# Survey quadcopter with camera

**Who it is for**
Small survey offices, quarries and technical colleges that buy from our catalogue. One person drives to a site, maps it in a single flight and drives on.

**What it must do**
- Carry a customer's action camera: 0.15 kg, body 71 × 51 × 32 mm, two mounting fingers 3 mm thick and 3.2 mm apart, M5 cross hole. Aim is set by hand, from straight down to straight ahead.
- Hover for 42 minutes (0.7 h) on one charge, drawing no more than 280 W.
- Give the pilot control and a live forward picture out to 2 km. Customers' spare SMA antennas (1/4-36 thread) must fit.
- Work in wind up to 25 km/h, in heat up to 40 °C, and fly home through a light shower.
- Land at 1 m/s on hard ground without damage.

**Size and mass**
- Take-off mass under 3 kg.
- Stows in a box 600 × 600 × 300 mm inside, with nothing taken off.

**Field use**
- The battery charges on the six-cell lithium chargers (21.6 V nominal) that customers own, and is changed without tools.
- A motor can be replaced with hand tools and no soldering.

**Business**
- 100 a year.
- Parts and labour: 1,600 euros each at most.
- One-off tooling: 3,000 euros in total.

**Our shop**
A general light-engineering workshop with metal, plastics, sheet and electronics benches. Local firms do moulding, casting, printing, wire work, composites and finishing, and stockists supply catalogue parts.

## Design

## What the brief comes to in newtons and watts

I aim for 2.65 kg, which is 26 N, so each rotor lifts 6.5 N in hover. For gusts I size the frame for twice the weight: 13 N at each motor.

The landing is the harder case. At 1 m/s the aircraft brings 0.5 × 2.65 × 1² = 1.3 J, and the legs must take it up.

## Rotors large enough for 280 W

A 376 mm rotor has 0.111 m² of disc, so the ideal power for 6.5 N is 32 W. A real 15 × 5 propeller needs about 0.13 N m at 4,000 rpm, or 54 W. Four take 218 W. With motor and controller losses and some 10 W of electronics, the total is about 280 W.

| Question | Taken | Rejected |
|---|---|---|
| Rotor | 376 mm | 305 mm: shaft power up by 376/305, about 340 W and 34 minutes |
| Battery | 6 in series, 2 in parallel, 216 Wh | a third string: six more 70 g cells, 3.07 kg |
| Stowing | folding blades on fixed arms, 506 mm square | one-piece propellers: at least 640 mm, at the best angle in the box; folding arms: four hinges in the lift path to save room that we have |
| Arms and plates | phenolic laminate | carbon: dearer, and see below |
| Battery's way in | from below | from above: the satellite receiver sits there, to see the sky |

The motors sit 325 mm from the centre. The rotor discs then clear the ends of the shell's lobes by 7 mm in plan, and each other by 84 mm.

| Axis | Needs | Has |
|---|---|---|
| Rotor | 0.13 N m in hover | 0.2 N m rated; 0.3 N m peak, for about 15 N of lift |
| Camera tilt | 0.15 kg × 9.81 × 34 mm = 0.05 N m | about 0.5 N m of thumbscrew friction, to be tested |

The motor gives 0.025 N m per ampere, so its peak takes 12 A; the speed controllers are rated at 35 A. At 6,500 rpm and 380 rpm/V it asks 17 V of the pack's 21.6 V.

## Arms that stay out of step with the rotors

Each arm is a 20 × 20 × 1 mm tube. At the outer root bolt, 13 N × 203 mm gives 2.6 N m and about 8 MPa with the bolt holes taken out, which is little for phenolic.

Stiffness decides. With 0.13 kg at the tip and 7 GPa, the first bending mode is near 47 Hz, under the 67 Hz at which the rotors turn in hover. The same tube in carbon would come near 143 Hz, beside the 133 Hz at which the blades pass. Phenolic is also the cheaper, so the cost limit agrees. The price is that the rotors pass through 47 Hz at about 2,800 rpm.

## A frame with a battery-sized hole in it

The pack needs an opening of 81 × 93 mm through the middle. Two 2 mm plates, 20 mm apart, run round it. Beside the strap's gap only 12 mm of plate is left on each side. Aluminium rails join the plates there and behind the pack, so that they bend as one box instead of sliding over each other.

The arms lie between the plates. Each is held by two M3 bolts, 30 mm apart, through aluminium sleeves, so that tightening doesn't crush the tube.

## Landing on bent wire

Each skid is one 5 mm spring-steel rod with a 26 mm step in each leg. The step turns the blow into bending: with its foot free to spread, each leg gives about 2 mm at 320 N, and sees 320 × 26 / 12.3 = 680 MPa, or some 840 inside the bends. Spring-tempered wire stands about 1,300 MPa.

The aircraft then slows at some 480 m/s². The 0.13 kg at each arm's tip pulls with 62 N, which takes the tube from 8 to nearly 40 MPa, of the 70 or so that phenolic bears in tension. At the edges of the bolt holes a plain wall would see about 2.4 times as much, some 90 MPa. Before release the tube needs a thicker wall there, unless the bonded root block is shown to take enough of the load. The 0.945 kg pack pulls with about 460 N. I size its strap for 540 N. The hook-and-loop lap is 75 × 25 mm; at 8 N/cm² it holds 150 N. Since the strap returns through a buckle, that makes 300 N a side and 600 N in all.

## Heat out, water out, compasses away

Each speed controller lies on a thermal pad over an aluminium post, which leads its heat to fins under the belly. The same block holds the skid's leg and the arm's bolts. Cooling air enters at the nose behind a grille, where a baffle turns it upward and a gutter drains the water.

A pair of leads 5.5 mm apart at 12 A makes about 15 µT at 30 mm, against some 20 µT of the Earth's horizontal field. At 100 mm it makes 1.3 µT. The compasses therefore hang in a pylon 98 mm below the power board.

The survey camera mostly looks down, so the pilot gets a small fixed camera on a second pylon, looking out beneath it.

## What each family is made of

Moulds for the two shells alone would pass the tooling limit, so nothing is moulded for us.

| Pieces | Material | Process and what it asks |
|---|---|---|
| Cover, belly pan | PA12 | powder printing, paint; walls about 1.5 mm; the cover has threaded inserts |
| Battery bay, nose bracket, fork, pylons, compass carrier, root blocks | PA12 | powder printing; hollows and hooks cost nothing extra |
| Four plates | phenolic laminate | routed; inside corners of 1.5 mm or more |
| Arms | phenolic laminate | sawn tube, milled and drilled |
| Skid clamps, motor mounts | aluminium 6061-T6 | milled, anodised |
| Rails | aluminium 6061-T6 | milled, tapped |
| Crush sleeves | aluminium 6061-T6 | turned |
| Skids | spring steel | bent cold, coated |
| Ground plane | aluminium 5052-H32 | laser-cut |
| Light lenses | PC | milled |
| Power and light boards | FR4 | placed and soldered |
| Battery and controller pads | foam | laser-cut |

Motors, folding propellers, pack, controllers, autopilot, radio, the pilot's camera, antennas and damper balls are bought. The propellers come balanced.

## Leads, assembly and service

Motor leads run inside the arms with their plugs on. The root block is an I-section that leaves a lane of 6 × 14.4 mm on each side for a plug of 5.2 × 12.4 mm. A spare motor with its plug already on therefore goes in without soldering.

The order is:
1. motors and lights onto their mounts, and these onto the arms;
2. clamps, arms and rails onto the lower plate, then the upper plate;
3. battery bay, nose, power board, controllers, autopilot and receiver;
4. belly pan, pylons, battery and strap;
5. cover, antennas and their bands, skids, camera and propellers.

The antenna sockets sit in the side rails, so the cover lifts off free of leads. Each whip lies against an open rest on the cover, under a hook-and-loop band 10 mm wide. A sprung clip would suit only whips about 8.5 mm thick; the rest takes up to 13 mm, and so thick a whip leans out by some 2 mm there. To change the pack, the user pulls its plug, opens the buckle and draws back a sprung catch.

## Check against the brief

| Target | Verdict |
|---|---|
| Camera fit and aim | met: three-pronged fork with 3.2 mm gaps; down to ahead, where 0.5 mm is left behind the camera |
| 42 minutes at 280 W | to be tested; worked out at 280 W, using 91% of the pack |
| Control and picture at 2 km | to be tested |
| SMA antennas | met for right-angle whips only: the thread is 1/4-36, and the open rests take right-angle whips up to 13 mm thick; straight whips need two right-angle adapters in the box, which the parts list doesn't have yet |
| Wind 25 km/h | to be tested; 60 N of lift for 26 N of weight |
| 40 °C, shower | to be tested |
| Landing at 1 m/s | not met yet: some 840 MPa in the skids' bends, of 1,300, if their feet can spread, but the runner ties them and overloads strap and arms, whose bolt holes may be overstressed even with free feet; to be tested once both are cured |
| Under 3 kg | met: 2.65 kg |
| 600 × 600 × 300 mm | met: 506 × 506 × 240 mm |
| Six-cell chargers | met: 21.6 V |
| Pack without tools | met: plug, buckle and catch open by hand |
| Motor without soldering | met: its plug of 5.2 × 12.4 mm passes the lane of 6 × 14.4 mm |
| 1,600 euros; 3,000 euros of tooling | not costed, and still to be priced at 100 a year; printed shells, phenolic and bought propellers serve them |

Weak spots, all of them still open:
- The power target has no margin, and 9% of the pack is a thin reserve. The autopilot therefore goes by the charge that is left, counted at the power board's shunt, and flies home and lands before that reserve is touched; otherwise the aircraft might fall. If it hovers at more than 280 W, mass has to come off.
- The arms' 47 Hz mode is crossed at every start, and perhaps in fast descents. The autopilot must be set not to let the rotors dwell near 2,800 rpm, and how far the arms swing there is to be worked out.
- The landing sums let the skids' feet spread. The runner ties them, which makes the legs several times stiffer, so the true landing loads may be twice as high; a drop test must show. The pack would then pull with 920 N on a strap that holds 600 N, and the arms would see nearly 80 MPa. Before release the runners need soft feet that keep the landing to 320 N a leg. If the legs give nothing, each foot must take 0.33 J, which asks for 2 mm of travel with a force that rises evenly to 320 N. Their rubber, their hold on the wire and their mass, for which the power target leaves no room, are still to be worked out; the model doesn't have them.
- The pack's own field at the compasses, some 4.5 to 7 µT in hover, must be taken out by the measured current.
- The nose bracket and the camera fork rely on the camera's dampers to soften a landing, and the camera may turn in its fork. Undamped, it would: 0.15 kg × 480 m/s² × 34 mm = 2.4 N m, against about 0.5 N m of friction. Unless a sum of the dampers' travel shows that they take off enough, the fork needs a stop.

design.py (build123d, millimetres) builds the pieces and their assembly, and ends with product, the parts list, where each made piece names the folder of its shop programs. Its other words: bodies: what moves as one, the first standing still; joins: how the copies of a body hold; joints: a tree, each at 0 in the pose drawn; holds_by: the pair that keeps a setting, or hand, or load; stops: copies that meet at the end of a range; cables: drawn only; order: each copy with the way it comes from, and how far; show: about six seconds of the product at work; limbs: a latch, tab or flap that bends as part of its piece; yearly: how many are made in a year; spec: the ratings, loads, sizes and flows of such a product; drives: what moves each axis; tools: tool points with their payload; balances: it walks, flies, swims or balances. Part 1 of 3:

FILE: design.py
"""Survey quadcopter with folding propellers and a nose camera.

Pieces of the body are drawn with x forward, y to the left and z up; those of an arm with x outward.
"""
import functools
import math

from build123d import *


HEADING = 225  # the nose, from +x
ARM_ANGLES = (315, 135, 45, 225)  # from the nose: front right, rear left, front left, rear right
ROTOR_HANDS = (1, 1, -1, -1)  # 1: anticlockwise from above
M2_CLEAR, M25_CLEAR, M3_CLOSE, M3_CLEAR, M5_CLEAR = 2.4, 2.9, 3.2, 3.4, 5.3
INSERT_D, INSERT_L, INSERT_HOLE_L = 4, 4, 7
NUT_AF, NUT_H = 5.5, 4
LEAD_IN = 0.3
EDGE_R = 1.5  # corners of routed plates
FINS, FIN_T, FIN_GAP = 7, 1, 2  # of the skid clamps and the radio
FIN_PITCH, FINS_W = FIN_T + FIN_GAP, FINS * FIN_T + (FINS - 1) * FIN_GAP

# Arms
ARM_Z, TUBE, TUBE_WALL, TUBE_CORNER = 130, 20, 1, 1.5
MOTOR_R = 325
ROOT_R, TIP_R = 80, 334  # the tube's ends
ROOT_BOLTS = (92, 122)
TIP_BOLTS = (316.5, 328)
SLEEVE_D, SLEEVE_BORE, SLEEVE_HOLE, SLEEVE_EDGE = 6, M3_CLOSE, 6.1, 0.2
SLOT_R, SLOT_L, SLOT_W = 283, 18, 10  # where the motor leads come out
GROMMET_WALL, GROMMET_LIP = 1.2, 1
BLOCK_L, BLOCK_W, BLOCK_FLANGE, BLOCK_EDGE, BLOCK_PLAY = 52, 17.6, 1.6, 0.8, 0.4  # root block
BLOCK_WEB, BLOCK_NOSE, BLOCK_LAND, BLOCK_RAMP = SLEEVE_D, 5, 1.2, 0.6  # a lane of 6 x 14.4 stays on each side, for the MR30 plug of 5.2 x 12.4
DRAIN_R = 222

# Centre plates
PLATE_T, PLATE_INSET = 2, 2.2
LOWER_Z, UPPER_Z = ARM_Z - TUBE / 2 - PLATE_T, ARM_Z + TUBE / 2
FLOOR_Z, TOP_Z = LOWER_Z + PLATE_T, UPPER_Z + PLATE_T  # their upper faces
NOSE_POSTS = [(72, side * 18) for side in (1, -1)]
FRONT_POSTS, REAR_POSTS, TAIL_SCREWS = ([(x, side * y) for side in (1, -1)] for x, y in ((30, 39), (-63, 28), (-66, 37)))
BAY_POSTS = FRONT_POSTS + REAR_POSTS
POSTS = NOSE_POSTS + BAY_POSTS
WINDOW_FRONT, WINDOW_REAR, WINDOW_W = 58, 66, 21  # the leads' way up from each tube
GUARD_W, GUARD_T, GUARD_LEG = 18, 1, 5  # keeps the leads off the edges of plate and tube
RAIL_Y, RAIL_L, RAIL_W, RAIL_SCREW = 55, 72, 10, 32  # the shear web on each side of the battery
RAIL_WEB, RAIL_POCKET_L, RAIL_POCKET_H, RAIL_CORNER = 1.5, 55, 16.4, 3.5
RAIL_SCREWS = [(x * RAIL_SCREW, y * RAIL_Y) for x in (1, -1) for y in (1, -1)] + TAIL_SCREWS
RAIL_TAPPED = 8
TAIL_FRONT, TAIL_BACK, TAIL_L, TAIL_TAPER, TAIL_HOLE, TAIL_PITCH = -58.3, -70, 82, 5, 12, 15  # the rail that ties the rear arms together

# Shell
LOBE_R, LOBE_HALF, LOBE_FLARE, LOBE_CORNER = 130, 19, 12, 4
WAIST_Y, WAIST_BLEND, NOSE_X, NOSE_BLEND = 64, 50, 81, 6
DOME = [(0, 203), (20, 201.5), (40, 196), (65, 185), (90, 172), (115, 158.5), (140, 145)]  # radius, height
DOME_T, WALL, CREASE = 1.6, 1.5, 1.5
BOSS_R, BOSS_Y, BOSS_D, BOSS_H = 95, 20, 8, 12
ARM_GAP = 0.3
NOSE_OPENING_W, NOSE_OPENING_Z = 45, 165
LABEL_X, LABEL_L, LABEL_W, LABEL_DEPTH, LABEL_T = 67, 10, 36, 0.4, 0.3
PAN_H, PAN_T, PAN_EDGE = 3.5, 1.5, 1.4
RIB_T, RIB_Y = 1.5, 9
BELLY_Z = LOWER_Z - PAN_H
VENT_R, VENT_Y, VENT_L, VENT_W = 113, 14.5, 20, 3  # air outlets under each lobe
PAN_PLAY = 0.4  # round what stands through the pan

# Antennas
ANTENNA_Y, ANTENNA_Z, ANTENNA_TOP, ANTENNA_D, ANTENNA_TIP_D = 79, 126, 240, 8.5, 7.5
ANTENNA_SEAM_Z, SEAM_W, SEAM_DEPTH = 168, 0.8, 0.4  # where the whip's sheath meets its foot
SMA_D, SMA_HOLE, SMA_AF, SMA_NUT_H = 6.35, 6.5, 8, 1.6  # SMA, 1/4-36
SMA_L, SMA_SLOT = 13, 7.4  # the cover's slot
SEAT_OUT = RAIL_Y + RAIL_W / 2
SEAT_IN = SEAT_OUT - RAIL_WEB
SMA_REACH = ANTENNA_Y - SEAT_IN - SMA_L + 5  # from the whip's axis to the mouth of its coupling nut
REST_Z, REST_H, REST_ROOT, REST_REACH, REST_HOLLOW = 167, 15, 62, 75.5, 7  # open rests on the cover, for whips up to 13 mm thick
BAND_W, BAND_T, BAND_Y, BAND_WAY = 10, 1.2, 71.5, 2.5  # the band that holds a whip, and its way through the rest

# Skids
LEG_R, ROD_D, ROD_BEND = 112, 5, 10
STEP_Z, STEP_L = 58, 26
LEG_XY = round(LEG_R * math.cos(math.radians(45)), 2)
CLAMP_FROM, CLAMP_TO, CLAMP_H, CLAMP_BASE, CLAMP_RIB = 82, 127, 9.5, 1.5, 7
LEG_HOLE, LEG_SEAT, SET_SCREW_DROP, SET_SCREW_L = 5.1, 13, 6.5, 6
LEG_TOP = LOWER_Z - CLAMP_H + LEG_SEAT
POST_D, POST_HOLE, POST_H = 8, 8.4, TOP_Z - LOWER_Z  # brings a speed controller's heat down to the clamp's fins
POST_FLATS, POST_ROUND_H = BLOCK_WEB, 4.5  # above its round foot the post is flush with the root block's web

# Motor mounts and lights
MOUNT_FROM, MOUNT_TO, MOUNT_W, MOUNT_CORNER, MOUNT_BEVEL = 309, 341, 32, 3, 2.5
MOUNT_SKIRT, MOUNT_ROOF, MOUNT_END, CHANNEL_W, CHANNEL_CORNER = 5, 5, 3.5, 20.2, 3.5
PANEL_L, PANEL_H, PANEL_DEPTH, PANEL_CORNER = 26, 23, 4.4, 3.5  # the sunk field on each cheek
MOTOR_Z = UPPER_Z + MOUNT_ROOF
MOTOR_PCD, HEAD_SINK, HEAD_ROOM, SHAFT_RELIEF = 19, 2, 21, 12  # four M3 on a 19 mm circle
LIGHT, LIGHT_CORNER, LIGHT_BOARD_T, LIGHT_SCREW, LIGHT_PLUG_HOLE = 24, 2, 1, 8.5, 11
LIGHT_PLUG_UP = 4
LIGHT_SCREWS = [(LIGHT_SCREW, LIGHT_SCREW), (-LIGHT_SCREW, -LIGHT_SCREW)]
LENS_T, LENS_ROOM_D, LENS_ROOM_H, LENS_SINK, LENS_SINK_D, LENS_EDGE = 4, 17, 2.5, 1, 4.2, 0.5
LENS_RINGS, RING_W, RING_DEPTH = (10, 17), 1.5, 0.4

# Motors: outrunner with a stator of 38 x 6, 18 teeth, 24 magnets
BELL_D, BELL_BORE, BELL_FROM, BELL_TO, BELL_TOP_T = 42, 40.4, 4, 14.5, 1.1
BELL_WINDOW, BELL_BOSS_D, MOTOR_H, SPOKES, SPOKE_W = 38, 18, 20.5, 6, 2
BASE_D, BASE_H, STEM_D, STEM_H = 33, 3.5, 12, 13.5
STATOR_D, STATOR_Z, STATOR_H, TEETH, TOOTH_W, MAGNETS, AIR_GAP = 38, 5.8, 6, 18, 1.6, 24, 0.2
COIL_FROM, COIL_TO, COIL_BUILD = 11, 17.5, 1.2
SHAFT_D, BEARING_D, BEARING_W, BEARING_ZS, RACE_D = 4, 9, 4, (2, 9.5), 5.6  # 684 bearings
CLIP_GROOVE, CLIP_T = 3.2, 0.6

# Propellers: 376 mm across with a pitch of 5 inches, folding
HUB_Z = MOTOR_Z + MOTOR_H
PIVOT, HUB_W, HUB_T, HUB_GAP, CAP_T = 16, 9, 2.5, 4.6, 1.5
HUB_BLOCK, HUB_SCREW, PILOT_HOLE, PIVOT_D = 18.2, 6, 4.05, 5  # two M3, 12 mm apart, on a 4 mm pilot
SHIM_D, SHIM_BORE, SHIM_T = 10, 5.3, 0.5
EYE_D, EYE_T, EYE_BORE, NECK_L = 13, 3, 5.2, 12
BLADE_Z = HUB_Z + HUB_T + SHIM_T + EYE_T / 2
BLADE_L, BLADE_PITCH, TIP_CORNER, LAND = 172, 127, 5, 0.6
SHOULDER_X = 24
FOLDS = (-2, 2, 0.5, -2, -2.5, 1, 2.5, 2.5)  # how far each blade stands open, from lying along its arm
BLADE_STOP = 4.5  # how far past that it can swing, either way
# at even steps from the shoulder to the tip: leading edge, trailing edge, thickness
BLADE_ROWS = [(9, -13.5, 2.8), (11, -13, 2.6), (11.5, -12, 2.4), (11.5, -11, 2.2), (11, -10, 2), (10.5, -9, 1.8), (10, -8, 1.6), (9, -7.5, 1.4), (8, -7, 1.3)]
STEEPEST, CAMBER = 20, 0.04

# Nose mount and cameras
BRACKET_W, BRACKET_WALL, BRACKET_FOOT, BRACKET_BACK, BRACKET_H, GUSSET_Y, CHEEK_T = 44, 4, 3, 67, 40, 11, 2
NOSE_PLATE_X, DAMPER_GAP = 83, 8
CAMERA_PLATE_X = NOSE_PLATE_X + PLATE_T + DAMPER_GAP
NOSE_Z, DAMPER_Y, DAMPER_UP, EAR_D = 144, 33, 17, 14
DAMPER_D, DAMPER_NECK, DAMPER_LIP_D, DAMPER_LIP = 11, 6, 8.5, 1
PIN_D, PIN_L, PIN_HEAD_D, PIN_HEAD_T, PIN_THREAD = 3.2, 15, 9, 0.8, 5  # anti-drop pins, 1 mm longer than the balls
DAMPERS = [(y * DAMPER_Y, z * DAMPER_UP) for y in (1, -1) for z in (1, -1)]
NOSE_PLATE_W, NOSE_PLATE_H = 66, 42
RELIEF_Y, RELIEF_W, RELIEF_H = 21, 14, 20  # lightening holes of the nose plate
NOSE_SCREWS = [(side * y, z) for y, z in ((17, 15), (8, -15)) for side in (1, -1)]
INLET_UP, INLET_D, GRILLE_L, GRILLE_W, GRILLE_PITCH = 8, 17, 15, 3, 4.5  # the air inlet
HOOD_TOP, HOOD_WALL, HOOD_LIP, HOOD_FLOOR, HOOD_FALL = 162, 1.5, 2.5, 144, 3  # the water trap behind the grille
HOOD_ROOF, HOOD_POST = 168, 4  # its roof, on two posts
GUTTER_W, GUTTER = 5, 1.8  # its drain
VIDEO_X, VIDEO_Z, VIDEO_RISE, VIDEO_WAY_X, VIDEO_WAY_D = 63, 60, 5, 70, 9  # the pilot's camera looks out under the payload
PYLON_L, PYLON_WALL, PYLON_FOOT, PYLON_FOOT_W, PYLON_BLEND, YOKE_Z, YOKE_T = 15, 1.5, 3, 44, 1.2, 80, 2.5
VIDEO_PLUG_W, VIDEO_PLUG_T, VIDEO_PLUG_L, VIDEO_SOCKET = 6.3, 4.2, 5.7, 3  # JST GH, four poles
VIDEO_W, VIDEO_DEPTH, VIDEO_LENS_D, VIDEO_LENS_L, VIDEO_PLAY, VIDEO_EAR_D = 19, 11, 14, 11, 0.1, 9
TILT_X, TILT_Z = 111.5, 134
FINGER_T, FINGER_GAP, FINGER_D = 3, 3.2, 15  # action-camera fingers, M5
FORK_W, FORK_H, FORK_T, FORK_SCREW, FORK_NUT_BOSS = 42, 15, 3, 17, 5
FRAME_TOP, FRAME_CORNER, FRAME_BAR, FRAME_SLOT_L, FRAME_SLOT_W, FRAME_SLOT_PITCH = 33, 5, 6, 11, 2.5, 13  # the fork's frame, from the tilt axis
M5_AF, M5_NUT_H = 8, 4.7
CAMERA_W, CAMERA_H, CAMERA_T, CAMERA_CORNER, CAMERA_OFFSET = 71, 51, 26, 8, 8.5
CAMERA_LENS, CAMERA_LENS_H = 31, 6
TAG_L, TAG_W, TAG_Y = 24, 18, 6  # the label on the camera's top
KNOB_D, KNOB_L, KNOB_STEM = 17, 14, 32

# The compasses hang in a hollow pylon under the right flank, far from the power board and all motor leads
POD_X, POD_Y, POD_Z, POD_H, POD_RAKE = 29, -54, 42, 30, 8  # the pylon's upright lower end, and how far its root lies ahead of that
POD_L, POD_W, POD_CORNER, POD_WALL, POD_LEAD_IN, POD_FOOT, POD_SPIGOT_D = 18, 11, 2.5, 1.25, 0.5, 4.5, 10
POD_POST = FRONT_POSTS[1]
COMPASS_WAY, COMPASS_WAY_D = (POD_X + POD_RAKE + 3.5, POD_Y), 8  # passes the JST GH plugs, four poles, that go to the autopilot
CARRIER_T, CARRIER_SPIGOT, CARRIER_PLAY, CARRIER_DRAIN = 1.5, 2.5, 0.2, 3
CARRIER_BOSS, CARRIER_BOSS_H, CARRIER_PILOT, CARRIER_PILOT_L = 5.5, 8, 1.8, 6.5
CARRIER_SCREW_X = -POD_L / 2 - 2  # from the middle of the pylon's mouth
COMPASS_L, COMPASS_W, COMPASS_T = 12, 14, 3
COMPASS_Z = POD_Z + CARRIER_SPIGOT + COMPASS_L / 2

# Battery and bay
# The pack holds twelve 21700 cells of 21.4 x 70.7, four across and three high, with their links at the ends and the board on top.
PACK_X, PACK_L, PACK_W, PACK_H, PACK_Z, PACK_CORNER = -17.5, 76, 88, 70, 101, 2
BAY_PLAY, BAY_WALL, BAY_FLARE, PAD_T = 0.7, 1.5, 3, 2
WELL_L, WELL_W, WELL_CORNER = PACK_L + 2 * BAY_PLAY, PACK_W + 2 * BAY_PLAY, PACK_CORNER + BAY_PLAY
BAY_L, BAY_W = WELL_L + 2 * BAY_WALL, WELL_W + 2 * BAY_WALL
MOUTH_Z, ROOF_Z, ROOF_EDGE = LOWER_Z + 0.5, PACK_Z + PACK_H + PAD_T + BAY_WALL, 2
LUG_D, LUG_T = 9, 5
GUIDE_Y, GUIDE_Z, GUIDE_L, GUIDE_H, GUIDE_WALL, GUIDE_W, GUIDE_MOUTH = 53, 156, 12, 5, 1.8, 4, 2.2  # clips that carry the rear branches
CATCH_X, CATCH_W, CATCH_T, CATCH_L, CATCH_SLIT = PACK_X + WELL_L / 2, 24, 2.5, 34, 1.2  # a sprung strip of the bay's front wall
CATCH_HOOK, CATCH_TAB, CATCH_ROOM, CATCH_SWING = 4.5, 14, 5.5, 7.5
# The strap lies under the pack's centre and hangs from a steel bar on each side; a landing at 1 m/s puts up to 540 N on it.
STRAP_W, STRAP_T, STRAP_WAY, EYE_SLOPE = 25, 1.2, 27, 35
STRAP_TAIL_UP, STRAP_TAB = 7, 12  # where its end leaves the pack's side, as a tab to pull
BAR_D, BAR_L, BAR_HEAD_D, BAR_HEAD_H, BAR_PLAY, BAR_Z = 4, 35, 6, 3, 0.2, 148  # shoulder screw 4 x 35, M3
BAR_Y = BAY_W / 2 + STRAP_T + BAR_D / 2
BAR_EAR_D, BAR_EAR_T, BAR_EAR_FOOT = 9, 5, 5.3
BAR_HEAD_X = PACK_X + STRAP_WAY / 2 + BAR_EAR_T
BAR_END_X = BAR_HEAD_X - BAR_L - INSERT_L
GUIDE_XS = (BAR_HEAD_X - BAR_EAR_T / 2, BAR_END_X + BAR_EAR_T / 2)
RING_WIRE, RING_Y, RING_PITCH, RING_BEND = 3, 35, 8.5, 2.5  # the buckle, flat under the pack
SOCKET_X, SOCKET_Y, SOCKET_L, SOCKET_W, SOCKET_DROP = 45, 26, 16, 8.2, 9  # XT60
SOCKET_FLANGE, SOCKET_FLANGE_T, SOCKET_SCREW, SOCKET_PIN, SOCKET_CUP_H = 34, 3, 12.5, 3.6, 4
LEAD_D, LEAD_BEND = 12, 7
LEAD_PATH = [(-42, PACK_W / 2, 108), (-42, 54, 108), (-53, 54, 89), (22, 52, 85), (SOCKET_X, SOCKET_Y, 85), (SOCKET_X, SOCKET_Y, 103)]

# Electronics
DECK_LIFT, DECK_POST_H = 4.5, 12
DECK_POSTS = [(x, side * y) for x, y in ((17, 26), (-30, 14)) for side in (1, -1)]
GEL_D, GEL_H, GEL_XY, SOCKET_RECESS, PORT_PITCH = 8, 3, 14, 1.5, 11
DECK_POST, BOARD_POST = (DECK_POST_H, 5, 8), (6, 6, 4)  # height, stud, tapped depth
AUTOPILOT_W, AUTOPILOT_H = 40, 12
DECK_Z, AUTOPILOT_Z = ROOF_Z + DECK_LIFT, ROOF_Z + GEL_H
PLANE_X, PLANE_L, PLANE_W, PLANE_Z, PLANE_T, PLANE_CORNER = -6, 58, 64, DECK_Z + DECK_POST_H, 0.5, 12
GNSS_W, GNSS_T, PATCH_W, PATCH_T = 32, 3.5, 25, 4
BOARD_X, BOARD_L, BOARD_W, BOARD_T, BOARD_CORNER, BOARD_LIFT, BOARD_PITCH = SOCKET_X, 40, 68, 1.6, 3, BOARD_POST[0], 30.5
BOARD_Z = TOP_Z + BOARD_LIFT
BOARD_HOLES = [(x * BOARD_PITCH / 2, y * BOARD_PITCH / 2) for x in (1, -1) for y in (1, -1)]
MAIN_Y, BRANCH_Y, BRANCH_PLUS, BRANCH_MINUS, LIGHT_PORT, AUTOPILOT_PORT, RADIO_PORT = 22, 30, 11, 16.5, 4, -15, (-8, -22.5)  # on the power board
MAIN_HOLE, BRANCH_HOLE = 3, 1.8  # holes for 12 and 16 AWG
RADIO_X, RADIO_Y, RADIO_L, RADIO_W, RADIO_H, RADIO_FIN_L, RADIO_FIN_H = 45, -15, 36, 36, 13, 28, 13
RADIO_SCREWS = [(x * 14, y * 14) for x in (1, -1) for y in (1, -1)]
ESC_R, ESC_L, ESC_W, ESC_T = sum(ROOT_BOLTS) / 2, 23, 18, 5  # between the arm's bolts
ESC_BLOCK_L, ESC_BLOCK_W, ESC_BLOCK_H, THERMAL_T = 7.5, 14, 12.5, 1
ESC_Z = TOP_Z + THERMAL_T
HOLD_L, HOLD_W, HOLD_T, HOLD_SQUEEZE, HOLD_RIB = 6, 14, 3, 1, 4  # the cover presses each speed controller down through a foam pad
PLUG_L, PLUG_T, PLUG_SPIGOT, PLUG_GRIP = 8, 5.2, 5, 0.04
PHASE_PLUG_W, PHASE_PLUG_UP, PHASE_PIN = 12.4, 4, 3.5  # MR30
SUPPLY_PLUG_W, SUPPLY_PLUG_UP, SUPPLY_PIN = 10.2, 9.6, 2.5  # XT30
BUTTON_X, BUTTON_Y, BUTTON_HOLE, COLLAR_BORE, COLLAR_D, COLLAR_H = 53, -41, 7.2, 13, 17, 6
BUZZER_X, BUZZER_Y, BUZZER_D, BUZZER_H = 46, 39, 12, 6.5

UP = (Align.CENTER, Align.CENTER, Align.MIN)
DOWN = (Align.CENTER, Align.CENTER, Align.MAX)


def turned(x, y, angle):
    """A point of an arm, in the body's coordinates."""
    c, s = math.cos(math.radians(angle)), math.sin(math.radians(angle))
    return x * c - y * s, x * s + y * c


def on_arms(*points):
    """The same places on all four arms, each turned with its arm."""
    return [Rot(0, 0, angle) * Pos(*point) for angle in ARM_ANGLES for point in points]


def corners(sketch):
    """The vertices at which a sketch's outline kinks."""
    found = []
    for vertex in sketch.vertices():
        ways = [edge.tangent_at(end) for edge in sketch.edges() for end in (0, 1) if (edge @ end - Vector(vertex)).length < 1e-4]
        if len(ways) == 2 and ways[0].cross(ways[1]).length > 0.05:
            found.append(vertex)
    return found


BOSSES = on_arms((BOSS_R, BOSS_Y), (BOSS_R, -BOSS_Y))
POD_BOSS = BOSSES[1]  # the cover's boss that the compass pylon's foot reaches
VENTS = on_arms((VENT_R, VENT_Y), (VENT_R, -VENT_Y))


# ---------------------------------------------------------------- shell

@functools.cache
def plan(inset=0.0):
    """The shell from above: four flaring lobes, round waists and a flat nose."""
    flare = math.tan(math.radians(LOBE_FLARE))
    half = LOBE_HALF - inset * math.hypot(1, flare) + flare * LOBE_R  # where a lobe's side would cross the centre
    end, nose = LOBE_R - inset, NOSE_X - inset
    waist, cheek = half / (1 + flare), (nose * math.sqrt(2) - half) / (1 - flare)
    lobes = {angle: [turned(end, side * (half - flare * end), angle) for side in (-1, 1)] for angle in sorted(ARM_ANGLES)}
    waists = [turned(waist, waist, angle) for angle in (45, 135, 225)]
    cheeks = [turned(cheek, half - flare * cheek, 315), turned(cheek, flare * cheek - half, 45)]
    with BuildSketch() as outline:
        Polygon(*lobes[45], waists[0], *lobes[135], waists[1], *lobes[225], waists[2], *lobes[315], *cheeks, align=None)
        for points, radius in ((waists, WAIST_BLEND + inset), (cheeks, NOSE_BLEND + inset), (sum(lobes.values(), []), LOBE_CORNER - inset)):
            fillet([outline.vertices().sort_by_distance((*point, 0))[0] for point in points], radius)
    return outline.sketch


@functools.cache
def dome(drop=0.0):
    """All that lies under the crown lowered by drop, with z = 0 at the cover's rim."""
    crown = [(-r, z - drop - LOWER_Z) for r, z in DOME]
    with BuildPart() as part:
        with BuildSketch(Plane.XZ) as section:
            with BuildLine():
                Spline(*crown, tangents=((-1, 0), Vector(crown[-1]) - Vector(crown[-2])))
                Polyline(crown[-1], (crown[-1][0], -5), (0, -5), crown[0])
            make_face()
        revolve(section.sketch, Axis.Z)
    return part.part


@functools.cache
def crown_patch(length, width, top, bottom):
    """A skin of the crown under the label, between two depths."""
    with BuildPart() as part:
        with BuildSketch() as patch:
            with Locations((LABEL_X, 0)):
                RectangleRounded(length, width, 1)
        extrude(patch.sketch, amount=DOME[0][1])
        add(dome(top), mode=Mode.INTERSECT)
        add(dome(bottom), mode=Mode.SUBTRACT)
    return part.part


def make_cover():
    height = DOME[0][1]
    with BuildPart() as room:
        extrude(plan(WALL), amount=height)
        add(dome(DOME_T), mode=Mode.INTERSECT)
        # ribs that bear on the speed controllers' pads
        with Locations(*on_arms((ESC_R, 0, ESC_Z + ESC_T + HOLD_T - HOLD_SQUEEZE - LOWER_Z))):
            Box(HOLD_RIB, HOLD_W, height, align=UP, mode=Mode.SUBTRACT)
    with BuildPart() as part:
        extrude(plan(), amount=height)
        add(dome(), mode=Mode.INTERSECT)
        walls = part.faces().filter_by(GeomType.REVOLUTION, reverse=True)
        fillet(walls.edges().filter_by(lambda edge: min(end.Z for end in edge.vertices()) > 1), CREASE)
        # open rests for the antennas, each with a way through it for the band
        with BuildSketch(Plane.XY.offset(REST_Z - LOWER_Z)) as rests:
            with Locations((0, (REST_REACH + REST_ROOT) / 2)):
                Rectangle(ANTENNA_D, REST_REACH - REST_ROOT)
            with Locations((0, ANTENNA_Y - ANTENNA_D / 2 - 0.1 + REST_HOLLOW)):
                Circle(REST_HOLLOW, mode=Mode.SUBTRACT)
            mirror(about=Plane.XZ)
        extrude(rests.sketch, amount=REST_H, dir=(0, 0, 1))
        with Locations(*[(0, side * (BAND_Y - BAND_WAY / 2), REST_Z + REST_H / 2 - LOWER_Z) for side in (1, -1)]):
            Box(2 * ANTENNA_D, BAND_WAY, BAND_W + 1, mode=Mode.SUBTRACT)
        add(room.part, mode=Mode.SUBTRACT)
        # slots over the antenna sockets, so that the cover lifts off with no lead on it
        with BuildSketch(Plane.XZ) as slots:
            SlotCenterToCenter(2 * (ANTENNA_Z - LOWER_Z), SMA_SLOT, rotation=90)
        extrude(slots.sketch, amount=ANTENNA_Y, both=True, mode=Mode.SUBTRACT)
        # screw bosses, which stand on the lower plate
        with BuildSketch(Plane.XY.offset(PLATE_T)) as bosses:
            with Locations(*on_arms((BOSS_R, BOSS_Y + 1), (BOSS_R, -BOSS_Y - 1))):
                SlotCenterToCenter(2, BOSS_D, rotation=90)
        extrude(bosses.sketch, amount=BOSS_H)
        with Locations(*[Pos(0, 0, PLATE_T) * boss for boss in BOSSES]):
            Cylinder(INSERT_D / 2, INSERT_HOLE_L, align=UP, mode=Mode.SUBTRACT)
        # openings for the arms and the nose bracket
        with Locations(*on_arms((LOBE_R, 0))):
            Box(8, TUBE + 2 * ARM_GAP, PLATE_T + TUBE + ARM_GAP, align=UP, mode=Mode.SUBTRACT)
        with Locations((NOSE_X, 0)):
            Box(8, NOSE_OPENING_W, NOSE_OPENING_Z - LOWER_Z, align=UP, mode=Mode.SUBTRACT)
        add(crown_patch(LABEL_L + 0.6, LABEL_W + 0.6, -1, LABEL_DEPTH), mode=Mode.SUBTRACT)
    return part.part


def make_label():
    with BuildPart() as part:
        add(crown_patch(LABEL_L, LABEL_W, LABEL_DEPTH - LABEL_T - 0.02, LABEL_DEPTH - 0.02))
    return part.part


@functools.cache
def bay_notches():
    """Room for the strap to pass between bay and side rails, and for the catch to swing."""
    with BuildSketch() as notches:
        with Locations((PACK_X, 0)):
            RectangleRounded(STRAP_WAY, 2 * RAIL_Y - RAIL_W, EDGE_R)
        with Locations((CATCH_X, 0)):
            RectangleRounded(2 * CATCH_ROOM, CATCH_W + 2, EDGE_R)
    return notches.sketch


@functools.cache
def bay_opening():
    """What the bay needs of the plates."""
    with BuildSketch() as opening:
        with Locations((PACK_X, 0)):
            RectangleRounded(BAY_L + 0.6, BAY_W + 0.6, WELL_CORNER + BAY_WALL)
        add(bay_notches())
    return opening.sketch


def make_belly_pan():
    screws = [*BOSSES, *[Pos(*post) for post in POSTS]]
    rim = BAY_FLARE + RIB_T
    with BuildPart() as part:
        extrude(plan(), amount=PAN_H)
        fillet(part.edges().group_by(Axis.Z)[0], PAN_EDGE)
        with BuildSketch(Plane.XY.offset(PAN_T)) as hollow:
            add(plan(PLATE_INSET + 1))
            with Locations(*screws):
                Circle(BOSS_D / 2, mode=Mode.SUBTRACT)
            # ribs: round the bay, under each arm and along the nose
            with Locations((PACK_X, 0)):
                RectangleRounded(WELL_L + 2 * rim, WELL_W + 2 * rim, WELL_CORNER + rim, mode=Mode.SUBTRACT)
            with Locations(*on_arms((WINDOW_FRONT, 0))):
                Rectangle(CLAMP_FROM - WINDOW_FRONT, RIB_T, align=(Align.MIN, Align.CENTER), mode=Mode.SUBTRACT)
            with Locations((0, RIB_Y)):
                Rectangle(NOSE_X, RIB_T, align=(Align.MIN, Align.CENTER), mode=Mode.SUBTRACT)
        extrude(hollow.sketch, amount=PAN_H, mode=Mode.SUBTRACT)
        # tongues that close the cover's slots under the arms and the antenna sockets
        with Locations(*[(0, side * (WAIST_Y - WALL / 2), PAN_H) for side in (1, -1)]):
            Box(SMA_SLOT - 2 * ARM_GAP, WALL, ANTENNA_Z - LOWER_Z - SMA_SLOT / 2, align=UP)
        with Locations(*on_arms((LOBE_R - WALL / 2, 0, PAN_H))):
            Box(WALL, TUBE, PLATE_T - ARM_GAP, align=UP)
        # the collar stands beyond the arming button's tip
        with Locations((BUTTON_X, BUTTON_Y)):
            Cylinder(COLLAR_D / 2, COLLAR_H, align=DOWN)
            Hole(COLLAR_BORE / 2)
        # a funnel leads the pack into the bay
        mouths = []
        for z, flare in ((0, BAY_FLARE), (PAN_H, 0)):
            with BuildSketch(Plane.XY.offset(z), mode=Mode.PRIVATE) as mouth:
                with Locations((PACK_X, 0)):
                    RectangleRounded(WELL_L + 2 * flare, WELL_W + 2 * flare, WELL_CORNER + flare)
            mouths.append(mouth.sketch)
        loft(mouths, ruled=True, mode=Mode.SUBTRACT)
        with BuildSketch() as openings:
            add(bay_notches())
            with Locations(*screws, (BUZZER_X, BUZZER_Y)):
                Circle(M3_CLEAR / 2)
            with Locations(*on_arms(((CLAMP_FROM + CLAMP_TO) / 2, 0))):
                Rectangle(CLAMP_TO - CLAMP_FROM + 2 * PAN_PLAY, FINS_W + 2 * PAN_PLAY)
            with Locations((RADIO_X, RADIO_Y)):
                Rectangle(RADIO_FIN_L + 2 * PAN_PLAY, FINS_W + 2 * PAN_PLAY)
            with Locations((SOCKET_X, SOCKET_Y)):
                RectangleRounded(SOCKET_L + 1, SOCKET_W + 1, 1)
            with Locations((VIDEO_WAY_X, 0)):
                Circle(VIDEO_WAY_D / 2)
            with Locations(COMPASS_WAY):
                Circle((POD_SPIGOT_D + PAN_PLAY) / 2)
            with Locations(*VENTS):
                SlotOverall(VENT_L, VENT_W)
        extrude(openings.sketch, amount=PAN_H, mode=Mode.SUBTRACT)
    return part.part


# ---------------------------------------------------------------- centre frame

def make_lower_plate():
    with BuildPart() as part:
        with BuildSketch() as outline:
            add(plan(PLATE_INSET))
            add(bay_opening(), mode=Mode.SUBTRACT)
            with Locations((SOCKET_X, SOCKET_Y)):
                RectangleRounded(SOCKET_L + 1, SOCKET_W + 1, EDGE_R, mode=Mode.SUBTRACT)
            with Locations((RADIO_X, RADIO_Y)):  # the radio's fins stand through it
                RectangleRounded(RADIO_FIN_L + 1.5, FINS_W + 1.5, EDGE_R, mode=Mode.SUBTRACT)
            with Locations(*VENTS):
                SlotOverall(VENT_L, VENT_W, mode=Mode.SUBTRACT)
        extrude(outline.sketch, amount=PLATE_T)
        with Locations(*on_arms(*[(r, 0) for r in ROOT_BOLTS])):
            Hole(M3_CLOSE / 2)
        with Locations(*BOSSES, *POSTS, *RAIL_SCREWS):
            Hole(M3_CLEAR / 2)
        with Locations((RADIO_X, RADIO_Y)), Locations(*RADIO_SCREWS):
            Hole(M3_CLEAR / 2)
        with Locations(*on_arms((LEG_R, 0))):
            Hole(POST_HOLE / 2)
        with Locations((SOCKET_X - SOCKET_SCREW, SOCKET_Y), (SOCKET_X + SOCKET_SCREW, SOCKET_Y)):
            Hole(M25_CLEAR / 2)
        with Locations((BUTTON_X, BUTTON_Y)):
            Hole(BUTTON_HOLE / 2)
        with Locations((BUZZER_X, BUZZER_Y)):  # lets the sound out
            Hole(M3_CLEAR / 2)
        with Locations((VIDEO_WAY_X, 0)):
            Hole(VIDEO_WAY_D / 2)
        with Locations(COMPASS_WAY):
            Hole(COMPASS_WAY_D / 2)
    return part.part


def make_upper_plate():
    with BuildPart() as part:
        with BuildSketch() as outline:
            add(plan(PLATE_INSET))
            add(bay_opening(), mode=Mode.SUBTRACT)
            for angle, start in zip(sorted(ARM_ANGLES), (WINDOW_FRONT, WINDOW_REAR, WINDOW_REAR, WINDOW_FRONT)):
                with Locations(Rot(0, 0, angle) * Pos((start + ROOT_R + 1) / 2, 0)):
                    RectangleRounded(ROOT_R + 1 - start, WINDOW_W, 3, mode=Mode.SUBTRACT)
            # notches that let the cover's bosses pass
            with Locations(*on_arms((BOSS_R, BOSS_Y + 5), (BOSS_R, -BOSS_Y - 5))):
                SlotCenterToCenter(10, BOSS_D + 1, rotation=90, mode=Mode.SUBTRACT)
            # the battery socket, on its leads, goes in and out with the power board
            with Locations((SOCKET_X, SOCKET_Y)):
                SlotOverall(SOCKET_FLANGE + 1, SOCKET_W + 1, mode=Mode.SUBTRACT)
            with Locations((SOCKET_X, MAIN_Y)):
                SlotOverall(SOCKET_L, SOCKET_W, mode=Mode.SUBTRACT)
            with Locations((RADIO_X, RADIO_Y)):  # lets air down to the radio
                RectangleRounded(FINS_W, RADIO_FIN_L, 4, mode=Mode.SUBTRACT)
        extrude(outline.sketch, amount=PLATE_T)
        with Locations(*on_arms(*[(r, 0) for r in ROOT_BOLTS])):
            Hole(M3_CLOSE / 2)
        with Locations(*on_arms((LEG_R, 0))):
            Hole(POST_HOLE / 2)
        with Locations(*POSTS, *RAIL_SCREWS):
            Hole(M3_CLEAR / 2)
        with Locations((BOARD_X, 0)), Locations(*BOARD_HOLES):
            Hole(M3_CLEAR / 2)
    return part.part


def make_side_rail():
    """The origin is in its middle; the pocket is open toward -y, the battery."""
    with BuildPart() as part:
        Box(RAIL_L, RAIL_W, TUBE)
        with BuildSketch(Plane.XZ.offset(RAIL_WEB - RAIL_W / 2)) as pocket:
            RectangleRounded(RAIL_POCKET_L, RAIL_POCKET_H, RAIL_CORNER)
        extrude(pocket.sketch, amount=RAIL_W, mode=Mode.SUBTRACT)
        with Locations((0, 0, ANTENNA_Z - ARM_Z)):  # the pocket's wall keeps the socket's hexagon from turning
            Cylinder(SMA_HOLE / 2, RAIL_W, rotation=(90, 0, 0), mode=Mode.SUBTRACT)
        with Locations((RAIL_SCREW, 0), (-RAIL_SCREW, 0)):
            Hole(1.5)  # M3
    return part.part


def make_rear_rail():
    """It fills the waist behind the battery; the origin is the aircraft's centre, on the lower plate."""
    end = TAIL_L / 2
    half = [(TAIL_BACK, end), (TAIL_FRONT - TAIL_TAPER, end), (TAIL_FRONT, end - 3 * TAIL_TAPER)]
    with BuildPart() as part:
        with BuildSketch() as outline:
            Polygon(*[(x, -y) for x, y in half], *reversed(half), align=None)
            with Locations((-WAIST_Y - WAIST_BLEND, 0)):
                Circle(WAIST_BLEND + PLATE_INSET, mode=Mode.SUBTRACT)
            fillet(corners(outline.sketch), EDGE_R)
        extrude(outline.sketch, amount=TUBE)
        with Locations(*REAR_POSTS, *TAIL_SCREWS):
            Hole(1.5)  # M3
        with Locations(Plane.YZ.offset(TAIL_FRONT) * Pos(0, TUBE / 2)), GridLocations(TAIL_PITCH, 1, 3, 1):
            Hole(TAIL_HOLE / 2)
    return part.part


def make_edge_guard():
    """The origin is on the upper plate, over the tube's root end."""
    with BuildPart() as part:
        with BuildSketch(Plane.XZ) as section:
            Polygon((0, 0), (GUARD_LEG, 0), (GUARD_LEG, GUARD_T), (-GUARD_T, GUARD_T), (-GUARD_T, -GUARD_LEG), (0, -GUARD_LEG), align=None)
            fillet(section.vertices().sort_by_distance((-GUARD_T, GUARD_T, 0))[0], GUARD_T)
        extrude(section.sketch, amount=GUARD_W / 2, both=True)
    return part.part


def make_battery_bay():
    """A well that is open below; z = 0 at the pack's underside, under the aircraft's centre."""
    mouth, height = MOUTH_Z - PACK_Z, ROOF_Z - PACK_Z
    with BuildPart() as part:
        with BuildSketch(Plane.XY.offset(mouth)) as outside:
            with Locations((PACK_X, 0)):
                RectangleRounded(BAY_L, BAY_W, WELL_CORNER + BAY_WALL)
        extrude(outside.sketch, amount=height - mouth)
        fillet(part.edges().group_by(Axis.Z)[-1], ROOF_EDGE)
        with BuildSketch(Plane.XY.offset(TOP_Z - PACK_Z)) as lugs:
            for x, y in BAY_POSTS:
                with Locations((x + math.copysign(LUG_D / 2, PACK_X - x), y)):
                    SlotCenterToCenter(LUG_D, LUG_D)
                with Locations((x, y)):
                    Circle(M3_CLEAR / 2, mode=Mode.SUBTRACT)
        extrude(lugs.sketch, amount=LUG_T)
        # ears for the strap's bars; they stand on the upper plate, so that the strap only presses them
        with BuildSketch(Plane.YZ.offset(BAR_END_X)) as ears:
            with Locations((BAR_Y, BAR_Z - PACK_Z)):
                Circle(BAR_EAR_D / 2)
            with Locations((BAY_W / 2, TOP_Z - PACK_Z)):
                Rectangle(BAR_EAR_FOOT, GUIDE_Z - GUIDE_H / 2 - TOP_Z - 1, align=(Align.MIN, Align.MIN))
            mirror(about=Plane.YZ)
        extrude(ears.sketch, amount=BAR_HEAD_X - BAR_END_X, dir=(1, 0, 0))
        with Locations(*[(PACK_X, side * (BAY_W + BAR_EAR_D) / 2) for side in (1, -1)]):
            Box(STRAP_WAY, BAR_EAR_D, height, align=UP, mode=Mode.SUBTRACT)
        with BuildSketch(*[Plane.YZ.offset(x) for x in GUIDE_XS]) as guides:
            with Locations((GUIDE_Y, GUIDE_Z - PACK_Z), (-GUIDE_Y, GUIDE_Z - PACK_Z)):
                RectangleRounded(GUIDE_L + 2 * GUIDE_WALL, GUIDE_H + 2 * GUIDE_WALL, 0.4)
                SlotOverall(GUIDE_L, GUIDE_H, mode=Mode.SUBTRACT)
                Rectangle(GUIDE_MOUTH, GUIDE_H, align=(Align.CENTER, Align.MIN), mode=Mode.SUBTRACT)
        extrude(guides.sketch, amount=GUIDE_W / 2, both=True)
        with Locations(*[Plane.YZ.offset(BAR_HEAD_X) * Pos(side * BAR_Y, BAR_Z - PACK_Z) for side in (1, -1)]):
            Cylinder((BAR_D + BAR_PLAY) / 2, BAR_L, align=DOWN, mode=Mode.SUBTRACT)
            Cylinder(INSERT_D / 2, BAR_L + INSERT_L, align=DOWN, mode=Mode.SUBTRACT)
            Cone((BAR_D + BAR_PLAY) / 2, (BAR_D + BAR_PLAY) / 2 + LEAD_IN, LEAD_IN, align=DOWN, mode=Mode.SUBTRACT)
        with Locations((0, 0, height)), Locations(*DECK_POSTS):
            Cylinder(BOSS_D / 2, DECK_LIFT, align=UP)
            Cylinder(INSERT_D / 2, 2 * DECK_LIFT, mode=Mode.SUBTRACT)
        with BuildSketch(Plane.XY.offset(mouth)) as inside:
            with Locations((PACK_X, 0)):
                RectangleRounded(WELL_L, WELL_W, WELL_CORNER)
        extrude(inside.sketch, amount=height - mouth - BAY_WALL, mode=Mode.SUBTRACT)
        chamfer(part.faces().sort_by(Axis.Z)[0].inner_wires()[0].edges(), 0.6)
        with BuildSketch(Plane.YZ.offset(PACK_X)) as vents:
            with Locations((0, height - 15)), GridLocations(10, 1, 5, 1):
                SlotOverall(16, 4, rotation=90)
        extrude(vents.sketch, amount=BAY_L / 2, both=True, mode=Mode.SUBTRACT)
        with BuildSketch(Plane.XZ) as windows:
            with Locations((PACK_X, height - 10)), GridLocations(22, 1, 3, 1):
                RectangleRounded(17, 8, 3)
            with Locations((PACK_X, ARM_Z + 1 - PACK_Z)), GridLocations(48, 1, 2, 1):
                RectangleRounded(17, 16, 3)
        extrude(windows.sketch, amount=BAY_W / 2, both=True, mode=Mode.SUBTRACT)
        with Locations((0, 0, height)):
            Hole(GEL_XY - 1, BAY_WALL)
        # the catch: the pack rides up its ramp and rests on its hook, until a thumb pulls the ramp forward
        with Locations((CATCH_X, 0)):
            Box(2 * BAY_FLARE, CATCH_W + 2 * CATCH_SLIT, CATCH_L, align=UP, mode=Mode.SUBTRACT)
        with BuildSketch(Plane.XZ.shift_origin((CATCH_X, 0, 0))) as catch:
            Polygon((0, CATCH_L + 6), (0, 0), (-CATCH_HOOK, 0), (-CATCH_HOOK, -1), (BAY_FLARE, -CATCH_TAB), (BAY_FLARE + BAY_WALL, -CATCH_TAB), (CATCH_T, -CATCH_TAB / 2),
                    (CATCH_T, CATCH_L + 2), (BAY_WALL, CATCH_L + 6), align=None)
        extrude(catch.sketch, amount=CATCH_W / 2, both=True)
    return part.part


def make_battery_pad():
    with BuildPart() as part:
        with BuildSketch() as outline:
            RectangleRounded(PACK_L - 12, PACK_W - 12, 5)
        extrude(outline.sketch, amount=PAD_T)
    return part.part


def make_controller_pad():
    with BuildPart() as part:
        with BuildSketch() as outline:
            RectangleRounded(HOLD_L, HOLD_W, 1)
        extrude(outline.sketch, amount=HOLD_T)
    return part.part


def make_ground_plane():
    with BuildPart() as part:
        with BuildSketch() as outline:
            with Locations((PLANE_X, 0)):
                RectangleRounded(PLANE_L, PLANE_W, PLANE_CORNER)
            with Locations((PLANE_X - PLANE_L / 2, 0)):
                SlotCenterToCenter(20, 8, mode=Mode.SUBTRACT)
            fillet(corners(outline.sketch), EDGE_R)
            with Locations(*DECK_POSTS):
                Circle(M3_CLEAR / 2, mode=Mode.SUBTRACT)
        extrude(outline.sketch, amount=PLANE_T)
    return part.part


def make_power_board():
    with BuildPart() as part:
        with BuildSketch() as outline:
            RectangleRounded(BOARD_L, BOARD_W, BOARD_CORNER)
            with Locations(*BOARD_HOLES):  # four M3 on a 30.5 mm square
                Circle(1.6, mode=Mode.SUBTRACT)
            with Locations((SOCKET_PIN, MAIN_Y), (-SOCKET_PIN, MAIN_Y)):
                Circle(MAIN_HOLE / 2, mode=Mode.SUBTRACT)
            with Locations(*[(x * pad, y * BRANCH_Y) for pad in (BRANCH_PLUS, BRANCH_MINUS) for x in (1, -1) for y in (1, -1)]):
                Circle(BRANCH_HOLE / 2, mode=Mode.SUBTRACT)
        extrude(outline.sketch, amount=BOARD_T)
    return part.part


# ---------------------------------------------------------------- arms

def make_arm():
    """x = 0 at the root end, on the tube's axis."""
    with BuildPart() as part:
        with BuildSketch(Plane.YZ) as section:
            RectangleRounded(TUBE, TUBE, TUBE_CORNER)
            RectangleRounded(TUBE - 2 * TUBE_WALL, TUBE - 2 * TUBE_WALL, TUBE_CORNER - TUBE_WALL, mode=Mode.SUBTRACT)
        extrude(section.sketch, amount=TIP_R - ROOT_R)
        with Locations(*[(r - ROOT_R, 0) for r in ROOT_BOLTS]):
            Cylinder(SLEEVE_HOLE / 2, TUBE, mode=Mode.SUBTRACT)
        with Locations(*[(r - ROOT_R, 0) for r in TIP_BOLTS]):
            Cylinder(SLEEVE_HOLE / 2, TUBE, rotation=(90, 0, 0), mode=Mode.SUBTRACT)
        with Locations((LEG_R - ROOT_R, 0)):
            Cylinder(POST_HOLE / 2, TUBE, mode=Mode.SUBTRACT)
        with Locations((DRAIN_R - ROOT_R, 0)):
            Cylinder(M2_CLEAR / 2, TUBE, align=DOWN, mode=Mode.SUBTRACT)
        with BuildSketch() as slot:
            with Locations((SLOT_R - ROOT_R, 0)):
                SlotOverall(SLOT_L, SLOT_W)
        extrude(slot.sketch, amount=TUBE, mode=Mode.SUBTRACT)
    return part.part


def make_root_block():
    """An I-section that is bonded into the tube's root. Its web is as wide as the sleeves and the post, and pointed at both ends, so that plugs slide by on either side."""
    holes = [(r - ROOT_R, d + BLOCK_PLAY) for r, d in ((ROOT_BOLTS[0], SLEEVE_D), (LEG_R, POST_HOLE), (ROOT_BOLTS[1], SLEEVE_D))]
    lane = BLOCK_W / 2 - BLOCK_FLANGE
    mirrored = lambda half: half + [(x, -y) for x, y in reversed(half)]
    with BuildPart() as part:
        with BuildSketch(Plane.YZ) as section:
            Rectangle(BLOCK_W, BLOCK_W)
            chamfer(section.vertices(), BLOCK_EDGE)
        extrude(section.sketch, amount=BLOCK_L)
        chamfer(part.edges().group_by(Axis.X)[-1], LEAD_IN)
        with BuildSketch(Plane.XZ) as lanes:
            Polygon(*mirrored([(BLOCK_L, lane + BLOCK_RAMP), (BLOCK_L - BLOCK_NOSE, lane), (0, lane)]), align=None)
        extrude(lanes.sketch, amount=BLOCK_W / 2, both=True, mode=Mode.SUBTRACT)
        with BuildSketch() as web:
            Polygon(*mirrored([(BLOCK_L - 1, BLOCK_LAND / 2), (BLOCK_L - BLOCK_NOSE, BLOCK_WEB / 2), (BLOCK_NOSE, BLOCK_WEB / 2), (0, BLOCK_LAND / 2)]), align=None)
            for x, d in holes:
                with Locations((x, 0)):
                    Rectangle(d + BLOCK_PLAY, BLOCK_W, mode=Mode.SUBTRACT)
        extrude(web.sketch, amount=lane + BLOCK_RAMP, both=True)
        for x, d in holes:
            with Locations((x, 0)):
                Hole(d / 2)
    return part.part


def make_sleeve():
    with BuildPart() as part:
        Cylinder(SLEEVE_D / 2, TUBE)
        chamfer(part.edges().filter_by(GeomType.CIRCLE), SLEEVE_EDGE)
        Hole(SLEEVE_BORE / 2)
    return part.part

def make_grommet():
    with BuildPart() as part:
        for z, grow, height in ((-TUBE_WALL - GROMMET_LIP, 2 * GROMMET_LIP, GROMMET_LIP), (-TUBE_WALL, 0, TUBE_WALL), (0, 2 * GROMMET_LIP, GROMMET_LIP)):
            with BuildSketch(Plane.XY.offset(z)) as layer:
                SlotOverall(SLOT_L + grow, SLOT_W + grow)
                SlotOverall(SLOT_L - 2 * GROMMET_WALL, SLOT_W - 2 * GROMMET_WALL, mode=Mode.SUBTRACT)
            extrude(layer.sketch, amount=height)
    return part.part


def clamp_slots():
    """From, to and y of each slot between the skid clamp's fins; they stop short of the leg's seat and of the bolts."""
    back, front, bolt, rib = CLAMP_FROM - LEG_R - FIN_PITCH, CLAMP_TO - LEG_R + FIN_PITCH, ROOT_BOLTS[0] - LEG_R, CLAMP_RIB / 2
    inner, outer = [(back, bolt - rib), (bolt + rib, -rib)], [(back, -rib), (rib, front)]
    lanes = [(k - (FINS - 2) / 2) * FIN_PITCH for k in range(FINS - 1)]
    return [(start, end, y) for y in lanes for start, end in (inner if abs(y) < FIN_PITCH else outer)]


def post_section():
    """The skid clamp's post, above its round foot."""
    with BuildSketch() as section:
        Circle(POST_D / 2)
        Rectangle(2 * POST_D, POST_FLATS, mode=Mode.INTERSECT)
    return section.sketch


def make_skid_clamp():
    """Takes both arm bolts and the skid's leg, and cools the speed controller that lies on its post.

    The origin is on the leg's axis, in the face that lies on the lower plate.
    """
    with BuildPart() as part:
        with Locations((CLAMP_FROM - LEG_R, 0)):
            Box(CLAMP_TO - CLAMP_FROM, FINS_W, CLAMP_H, align=(Align.MIN, Align.CENTER, Align.MAX))
        Cylinder(POST_D / 2, POST_ROUND_H, align=UP)
        extrude(post_section(), amount=POST_H)
        chamfer(part.edges().group_by(Axis.Z)[-1], LEAD_IN)
        with BuildSketch(Plane.XY.offset(-CLAMP_BASE)) as slots:
            for start, end, y in clamp_slots():
                with Locations(((start + end) / 2, y)):
                    SlotOverall(end - start, FIN_GAP)
        extrude(slots.sketch, amount=-CLAMP_H, mode=Mode.SUBTRACT)
        with Locations(*[(r - LEG_R, 0) for r in ROOT_BOLTS]):
            Hole(1.5)  # M3
        with Locations((0, 0, -CLAMP_H)):
            Cylinder(LEG_HOLE / 2, LEG_SEAT, align=UP, mode=Mode.SUBTRACT)
            Cone(LEG_HOLE / 2 + LEAD_IN, LEG_HOLE / 2, LEAD_IN, align=UP, mode=Mode.SUBTRACT)
        with Locations(Plane.XZ * Pos(0, -SET_SCREW_DROP)):
            Cylinder(1.5, FINS_W, align=UP, mode=Mode.SUBTRACT)  # M3
    return part.part


def make_light_board():
    with BuildPart() as part:
        with BuildSketch() as outline:
            RectangleRounded(LIGHT, LIGHT, LIGHT_CORNER)
            with Locations(*LIGHT_SCREWS):
                Circle(1.1, mode=Mode.SUBTRACT)
        extrude(outline.sketch, amount=LIGHT_BOARD_T)
    return part.part


def make_motor_mount():
    """A saddle over the tube's end; the origin is on the motor's axis, in its seat."""
    height, ceiling = MOUNT_ROOF + TUBE + MOUNT_SKIRT, -MOUNT_ROOF
    back, front, axis = MOUNT_FROM - MOTOR_R, MOUNT_TO - MOTOR_R, ARM_Z - MOTOR_Z
    with BuildPart() as part:
        with BuildSketch() as outline:
            with Locations(((back + front) / 2, 0)):
                RectangleRounded(front - back, MOUNT_W, MOUNT_CORNER)
        extrude(outline.sketch, amount=-height)
        chamfer(part.edges().group_by(Axis.Z)[0], MOUNT_BEVEL)
        with BuildSketch(Plane.XY.offset(ceiling)) as channel:
            with Locations((front - MOUNT_END, 0)):
                RectangleRounded(50, CHANNEL_W, CHANNEL_CORNER, align=(Align.MAX, Align.CENTER))
        extrude(channel.sketch, amount=-height, mode=Mode.SUBTRACT)
        with BuildSketch(Plane.XY.offset(ceiling)) as head_room:
            RectangleRounded(HEAD_ROOM, CHANNEL_W, CHANNEL_CORNER)
        extrude(head_room.sketch, amount=HEAD_SINK, mode=Mode.SUBTRACT)
        with PolarLocations(MOTOR_PCD / 2, 4, 45):
            Hole(M3_CLEAR / 2)
        Hole(SHAFT_RELIEF / 2)
        with Locations(*[(r - MOTOR_R, 0, axis) for r in TIP_BOLTS]):
            Cylinder(M3_CLOSE / 2, MOUNT_W, rotation=(90, 0, 0), mode=Mode.SUBTRACT)
        with BuildSketch(Plane.XZ.offset(MOUNT_W / 2), Plane.XZ.offset(-MOUNT_W / 2)) as panels:
            with Locations((0, axis)):
                RectangleRounded(PANEL_L, PANEL_H, PANEL_CORNER)
        extrude(panels.sketch, amount=PANEL_DEPTH, both=True, mode=Mode.SUBTRACT)
        with Locations(Plane.YZ.offset(front) * Pos(0, axis)):
            with Locations((0, LIGHT_PLUG_UP)):
                Cylinder(LIGHT_PLUG_HOLE / 2, MOUNT_END, align=DOWN, mode=Mode.SUBTRACT)
            with Locations(*LIGHT_SCREWS):
                Cylinder(1, MOUNT_END + CHANNEL_CORNER, align=DOWN, mode=Mode.SUBTRACT)  # M2
    return part.part


def make_light_lens():
    with BuildPart() as part:
        with BuildSketch() as outline:
            RectangleRounded(LIGHT, LIGHT, LIGHT_CORNER)
        extrude(outline.sketch, amount=LENS_T)
        chamfer(part.edges().group_by(Axis.Z)[-1], LENS_EDGE)
        Cylinder(LENS_ROOM_D / 2, LENS_ROOM_H, align=UP, mode=Mode.SUBTRACT)
        with Locations((0, 0, LENS_T)), Locations(*LIGHT_SCREWS):
            CounterBoreHole(M2_CLEAR / 2, LENS_SINK_D / 2, LENS_SINK)
        with BuildSketch(Plane.XY.offset(LENS_T)) as rings:
            for d in sorted(LENS_RINGS, reverse=True):
                Circle((d + RING_W) / 2)
                Circle((d - RING_W) / 2, mode=Mode.SUBTRACT)
        extrude(rings.sketch, amount=-RING_DEPTH, mode=Mode.SUBTRACT)
    return part.part


def skid_corners():
    """The rod's centre line from end to end, in the skid's plane."""
    half = [(LEG_XY, LEG_TOP), (LEG_XY, STEP_Z), (LEG_XY + STEP_L, STEP_Z), (LEG_XY + STEP_L, ROD_D / 2)]
    return half + [(-x, z) for x, z in reversed(half)]


def make_skid():
    """Spring-tempered wire: it takes the landing by bending, and springs back."""
    with BuildPart() as part:
        with BuildLine(Plane.XZ) as path:
            FilletPolyline(*skid_corners(), radius=ROD_BEND)
        with BuildSketch(Plane((LEG_XY, 0, LEG_TOP))) as section:
            Circle(ROD_D / 2)
        sweep(section.sketch, path.line)
        chamfer(part.edges().filter_by(GeomType.CIRCLE).group_by(Axis.Z)[-1], 0.5)
    return part.part


# ---------------------------------------------------------------- propellers, bought whole and balanced

def make_hub():
    with BuildPart() as part:
        with BuildSketch() as bar:
            SlotCenterToCenter(2 * PIVOT, HUB_W, rotation=90)
        extrude(bar.sketch, amount=HUB_T)
        Box(HUB_W, HUB_BLOCK, HUB_T + HUB_GAP, align=UP)  # the blades' stop
        with Locations((0, PIVOT), (0, -PIVOT)):
            Cylinder(PIVOT_D / 2, HUB_T + HUB_GAP, align=UP)
        chamfer(part.edges().filter_by(GeomType.CIRCLE).group_by(Axis.Z)[-1], LEAD_IN)
        with Locations((0, PIVOT), (0, -PIVOT)):
            Hole(1.5)  # M3
        with Locations((0, HUB_SCREW), (0, -HUB_SCREW)):
            Hole(M3_CLEAR / 2)
        Hole(PILOT_HOLE / 2)
    return part.part


def make_hub_cap():
    with BuildPart() as part:
        with BuildSketch() as outline:
            SlotCenterToCenter(2 * PIVOT, HUB_W, rotation=90)
            with Locations(*[(0, side * y) for y in (PIVOT, HUB_SCREW) for side in (1, -1)]):
                Circle(M3_CLEAR / 2, mode=Mode.SUBTRACT)
        extrude(outline.sketch, amount=CAP_T)
    return part.part


def blade_stations():
    """Neck, then shoulder to tip: the upper skin, the camber line and the lower skin of each section, from the leading edge back."""
    step = (BLADE_L - SHOULDER_X) / (len(BLADE_ROWS) - 1)
    shares = (0, 0.08, 0.25, 0.5, 0.75, 1)
    stations = [[[Vector(NECK_L, EYE_D * (0.5 - t), z * EYE_T / 2) for t in shares] for z in (1, 0, -1)]]
    for k, (lead, trail, thick) in enumerate(BLADE_ROWS):
        x, chord = SHOULDER_X + k * step, lead - trail
        slope = min(BLADE_PITCH / (2 * math.pi * (PIVOT + x)), math.tan(math.radians(STEEPEST)))
        middle = lambda t: (lead - t * chord) * slope + CAMBER * chord * (4 * t * (1 - t) - 1)
        half = lambda t: LAND / 2 + (thick - LAND) / 2 * 2.6 * math.sqrt(t) * (1 - t)
        stations.append([[Vector(x, lead - t * chord, middle(t) + z * half(t)) for t in shares] for z in (1, 0, -1)])
    return stations


def skin(points):
    return Edge.make_spline(points, parameters=list(range(len(points))))


@functools.cache
def make_blade_ccw():
    """The origin is the middle of the eye; the blade runs along x and leads with +y."""
    sections = [Face(Wire([skin(top), Edge.make_line(top[-1], low[-1]), skin(low[::-1]), Edge.make_line(low[0], top[0])])) for top, _, low in blade_stations()]
    lead, trail, _ = BLADE_ROWS[-1]
    with BuildPart() as part:
        loft(sections[1:])
        loft(sections[:2], ruled=True)
        with BuildSketch() as eye:
            Circle(EYE_D / 2)
            Rectangle(NECK_L, EYE_D, align=(Align.MIN, Align.CENTER))
            Circle(EYE_BORE / 2, mode=Mode.SUBTRACT)
        extrude(eye.sketch, amount=EYE_T / 2, both=True)
        with BuildSketch() as tip:
            with Locations((BLADE_L - TIP_CORNER, (lead + trail) / 2)):
                Rectangle(2 * TIP_CORNER, 30, align=(Align.MIN, Align.CENTER))
                RectangleRounded(2 * TIP_CORNER + 0.02, lead - trail + 1, TIP_CORNER, mode=Mode.SUBTRACT)
        extrude(tip.sketch, amount=10, both=True, mode=Mode.SUBTRACT)
    return part.part


def make_blade_cw():
    blade = make_blade_ccw()
    with BuildPart() as part:
        add(blade.mirror(Plane.XZ))
    return part.part
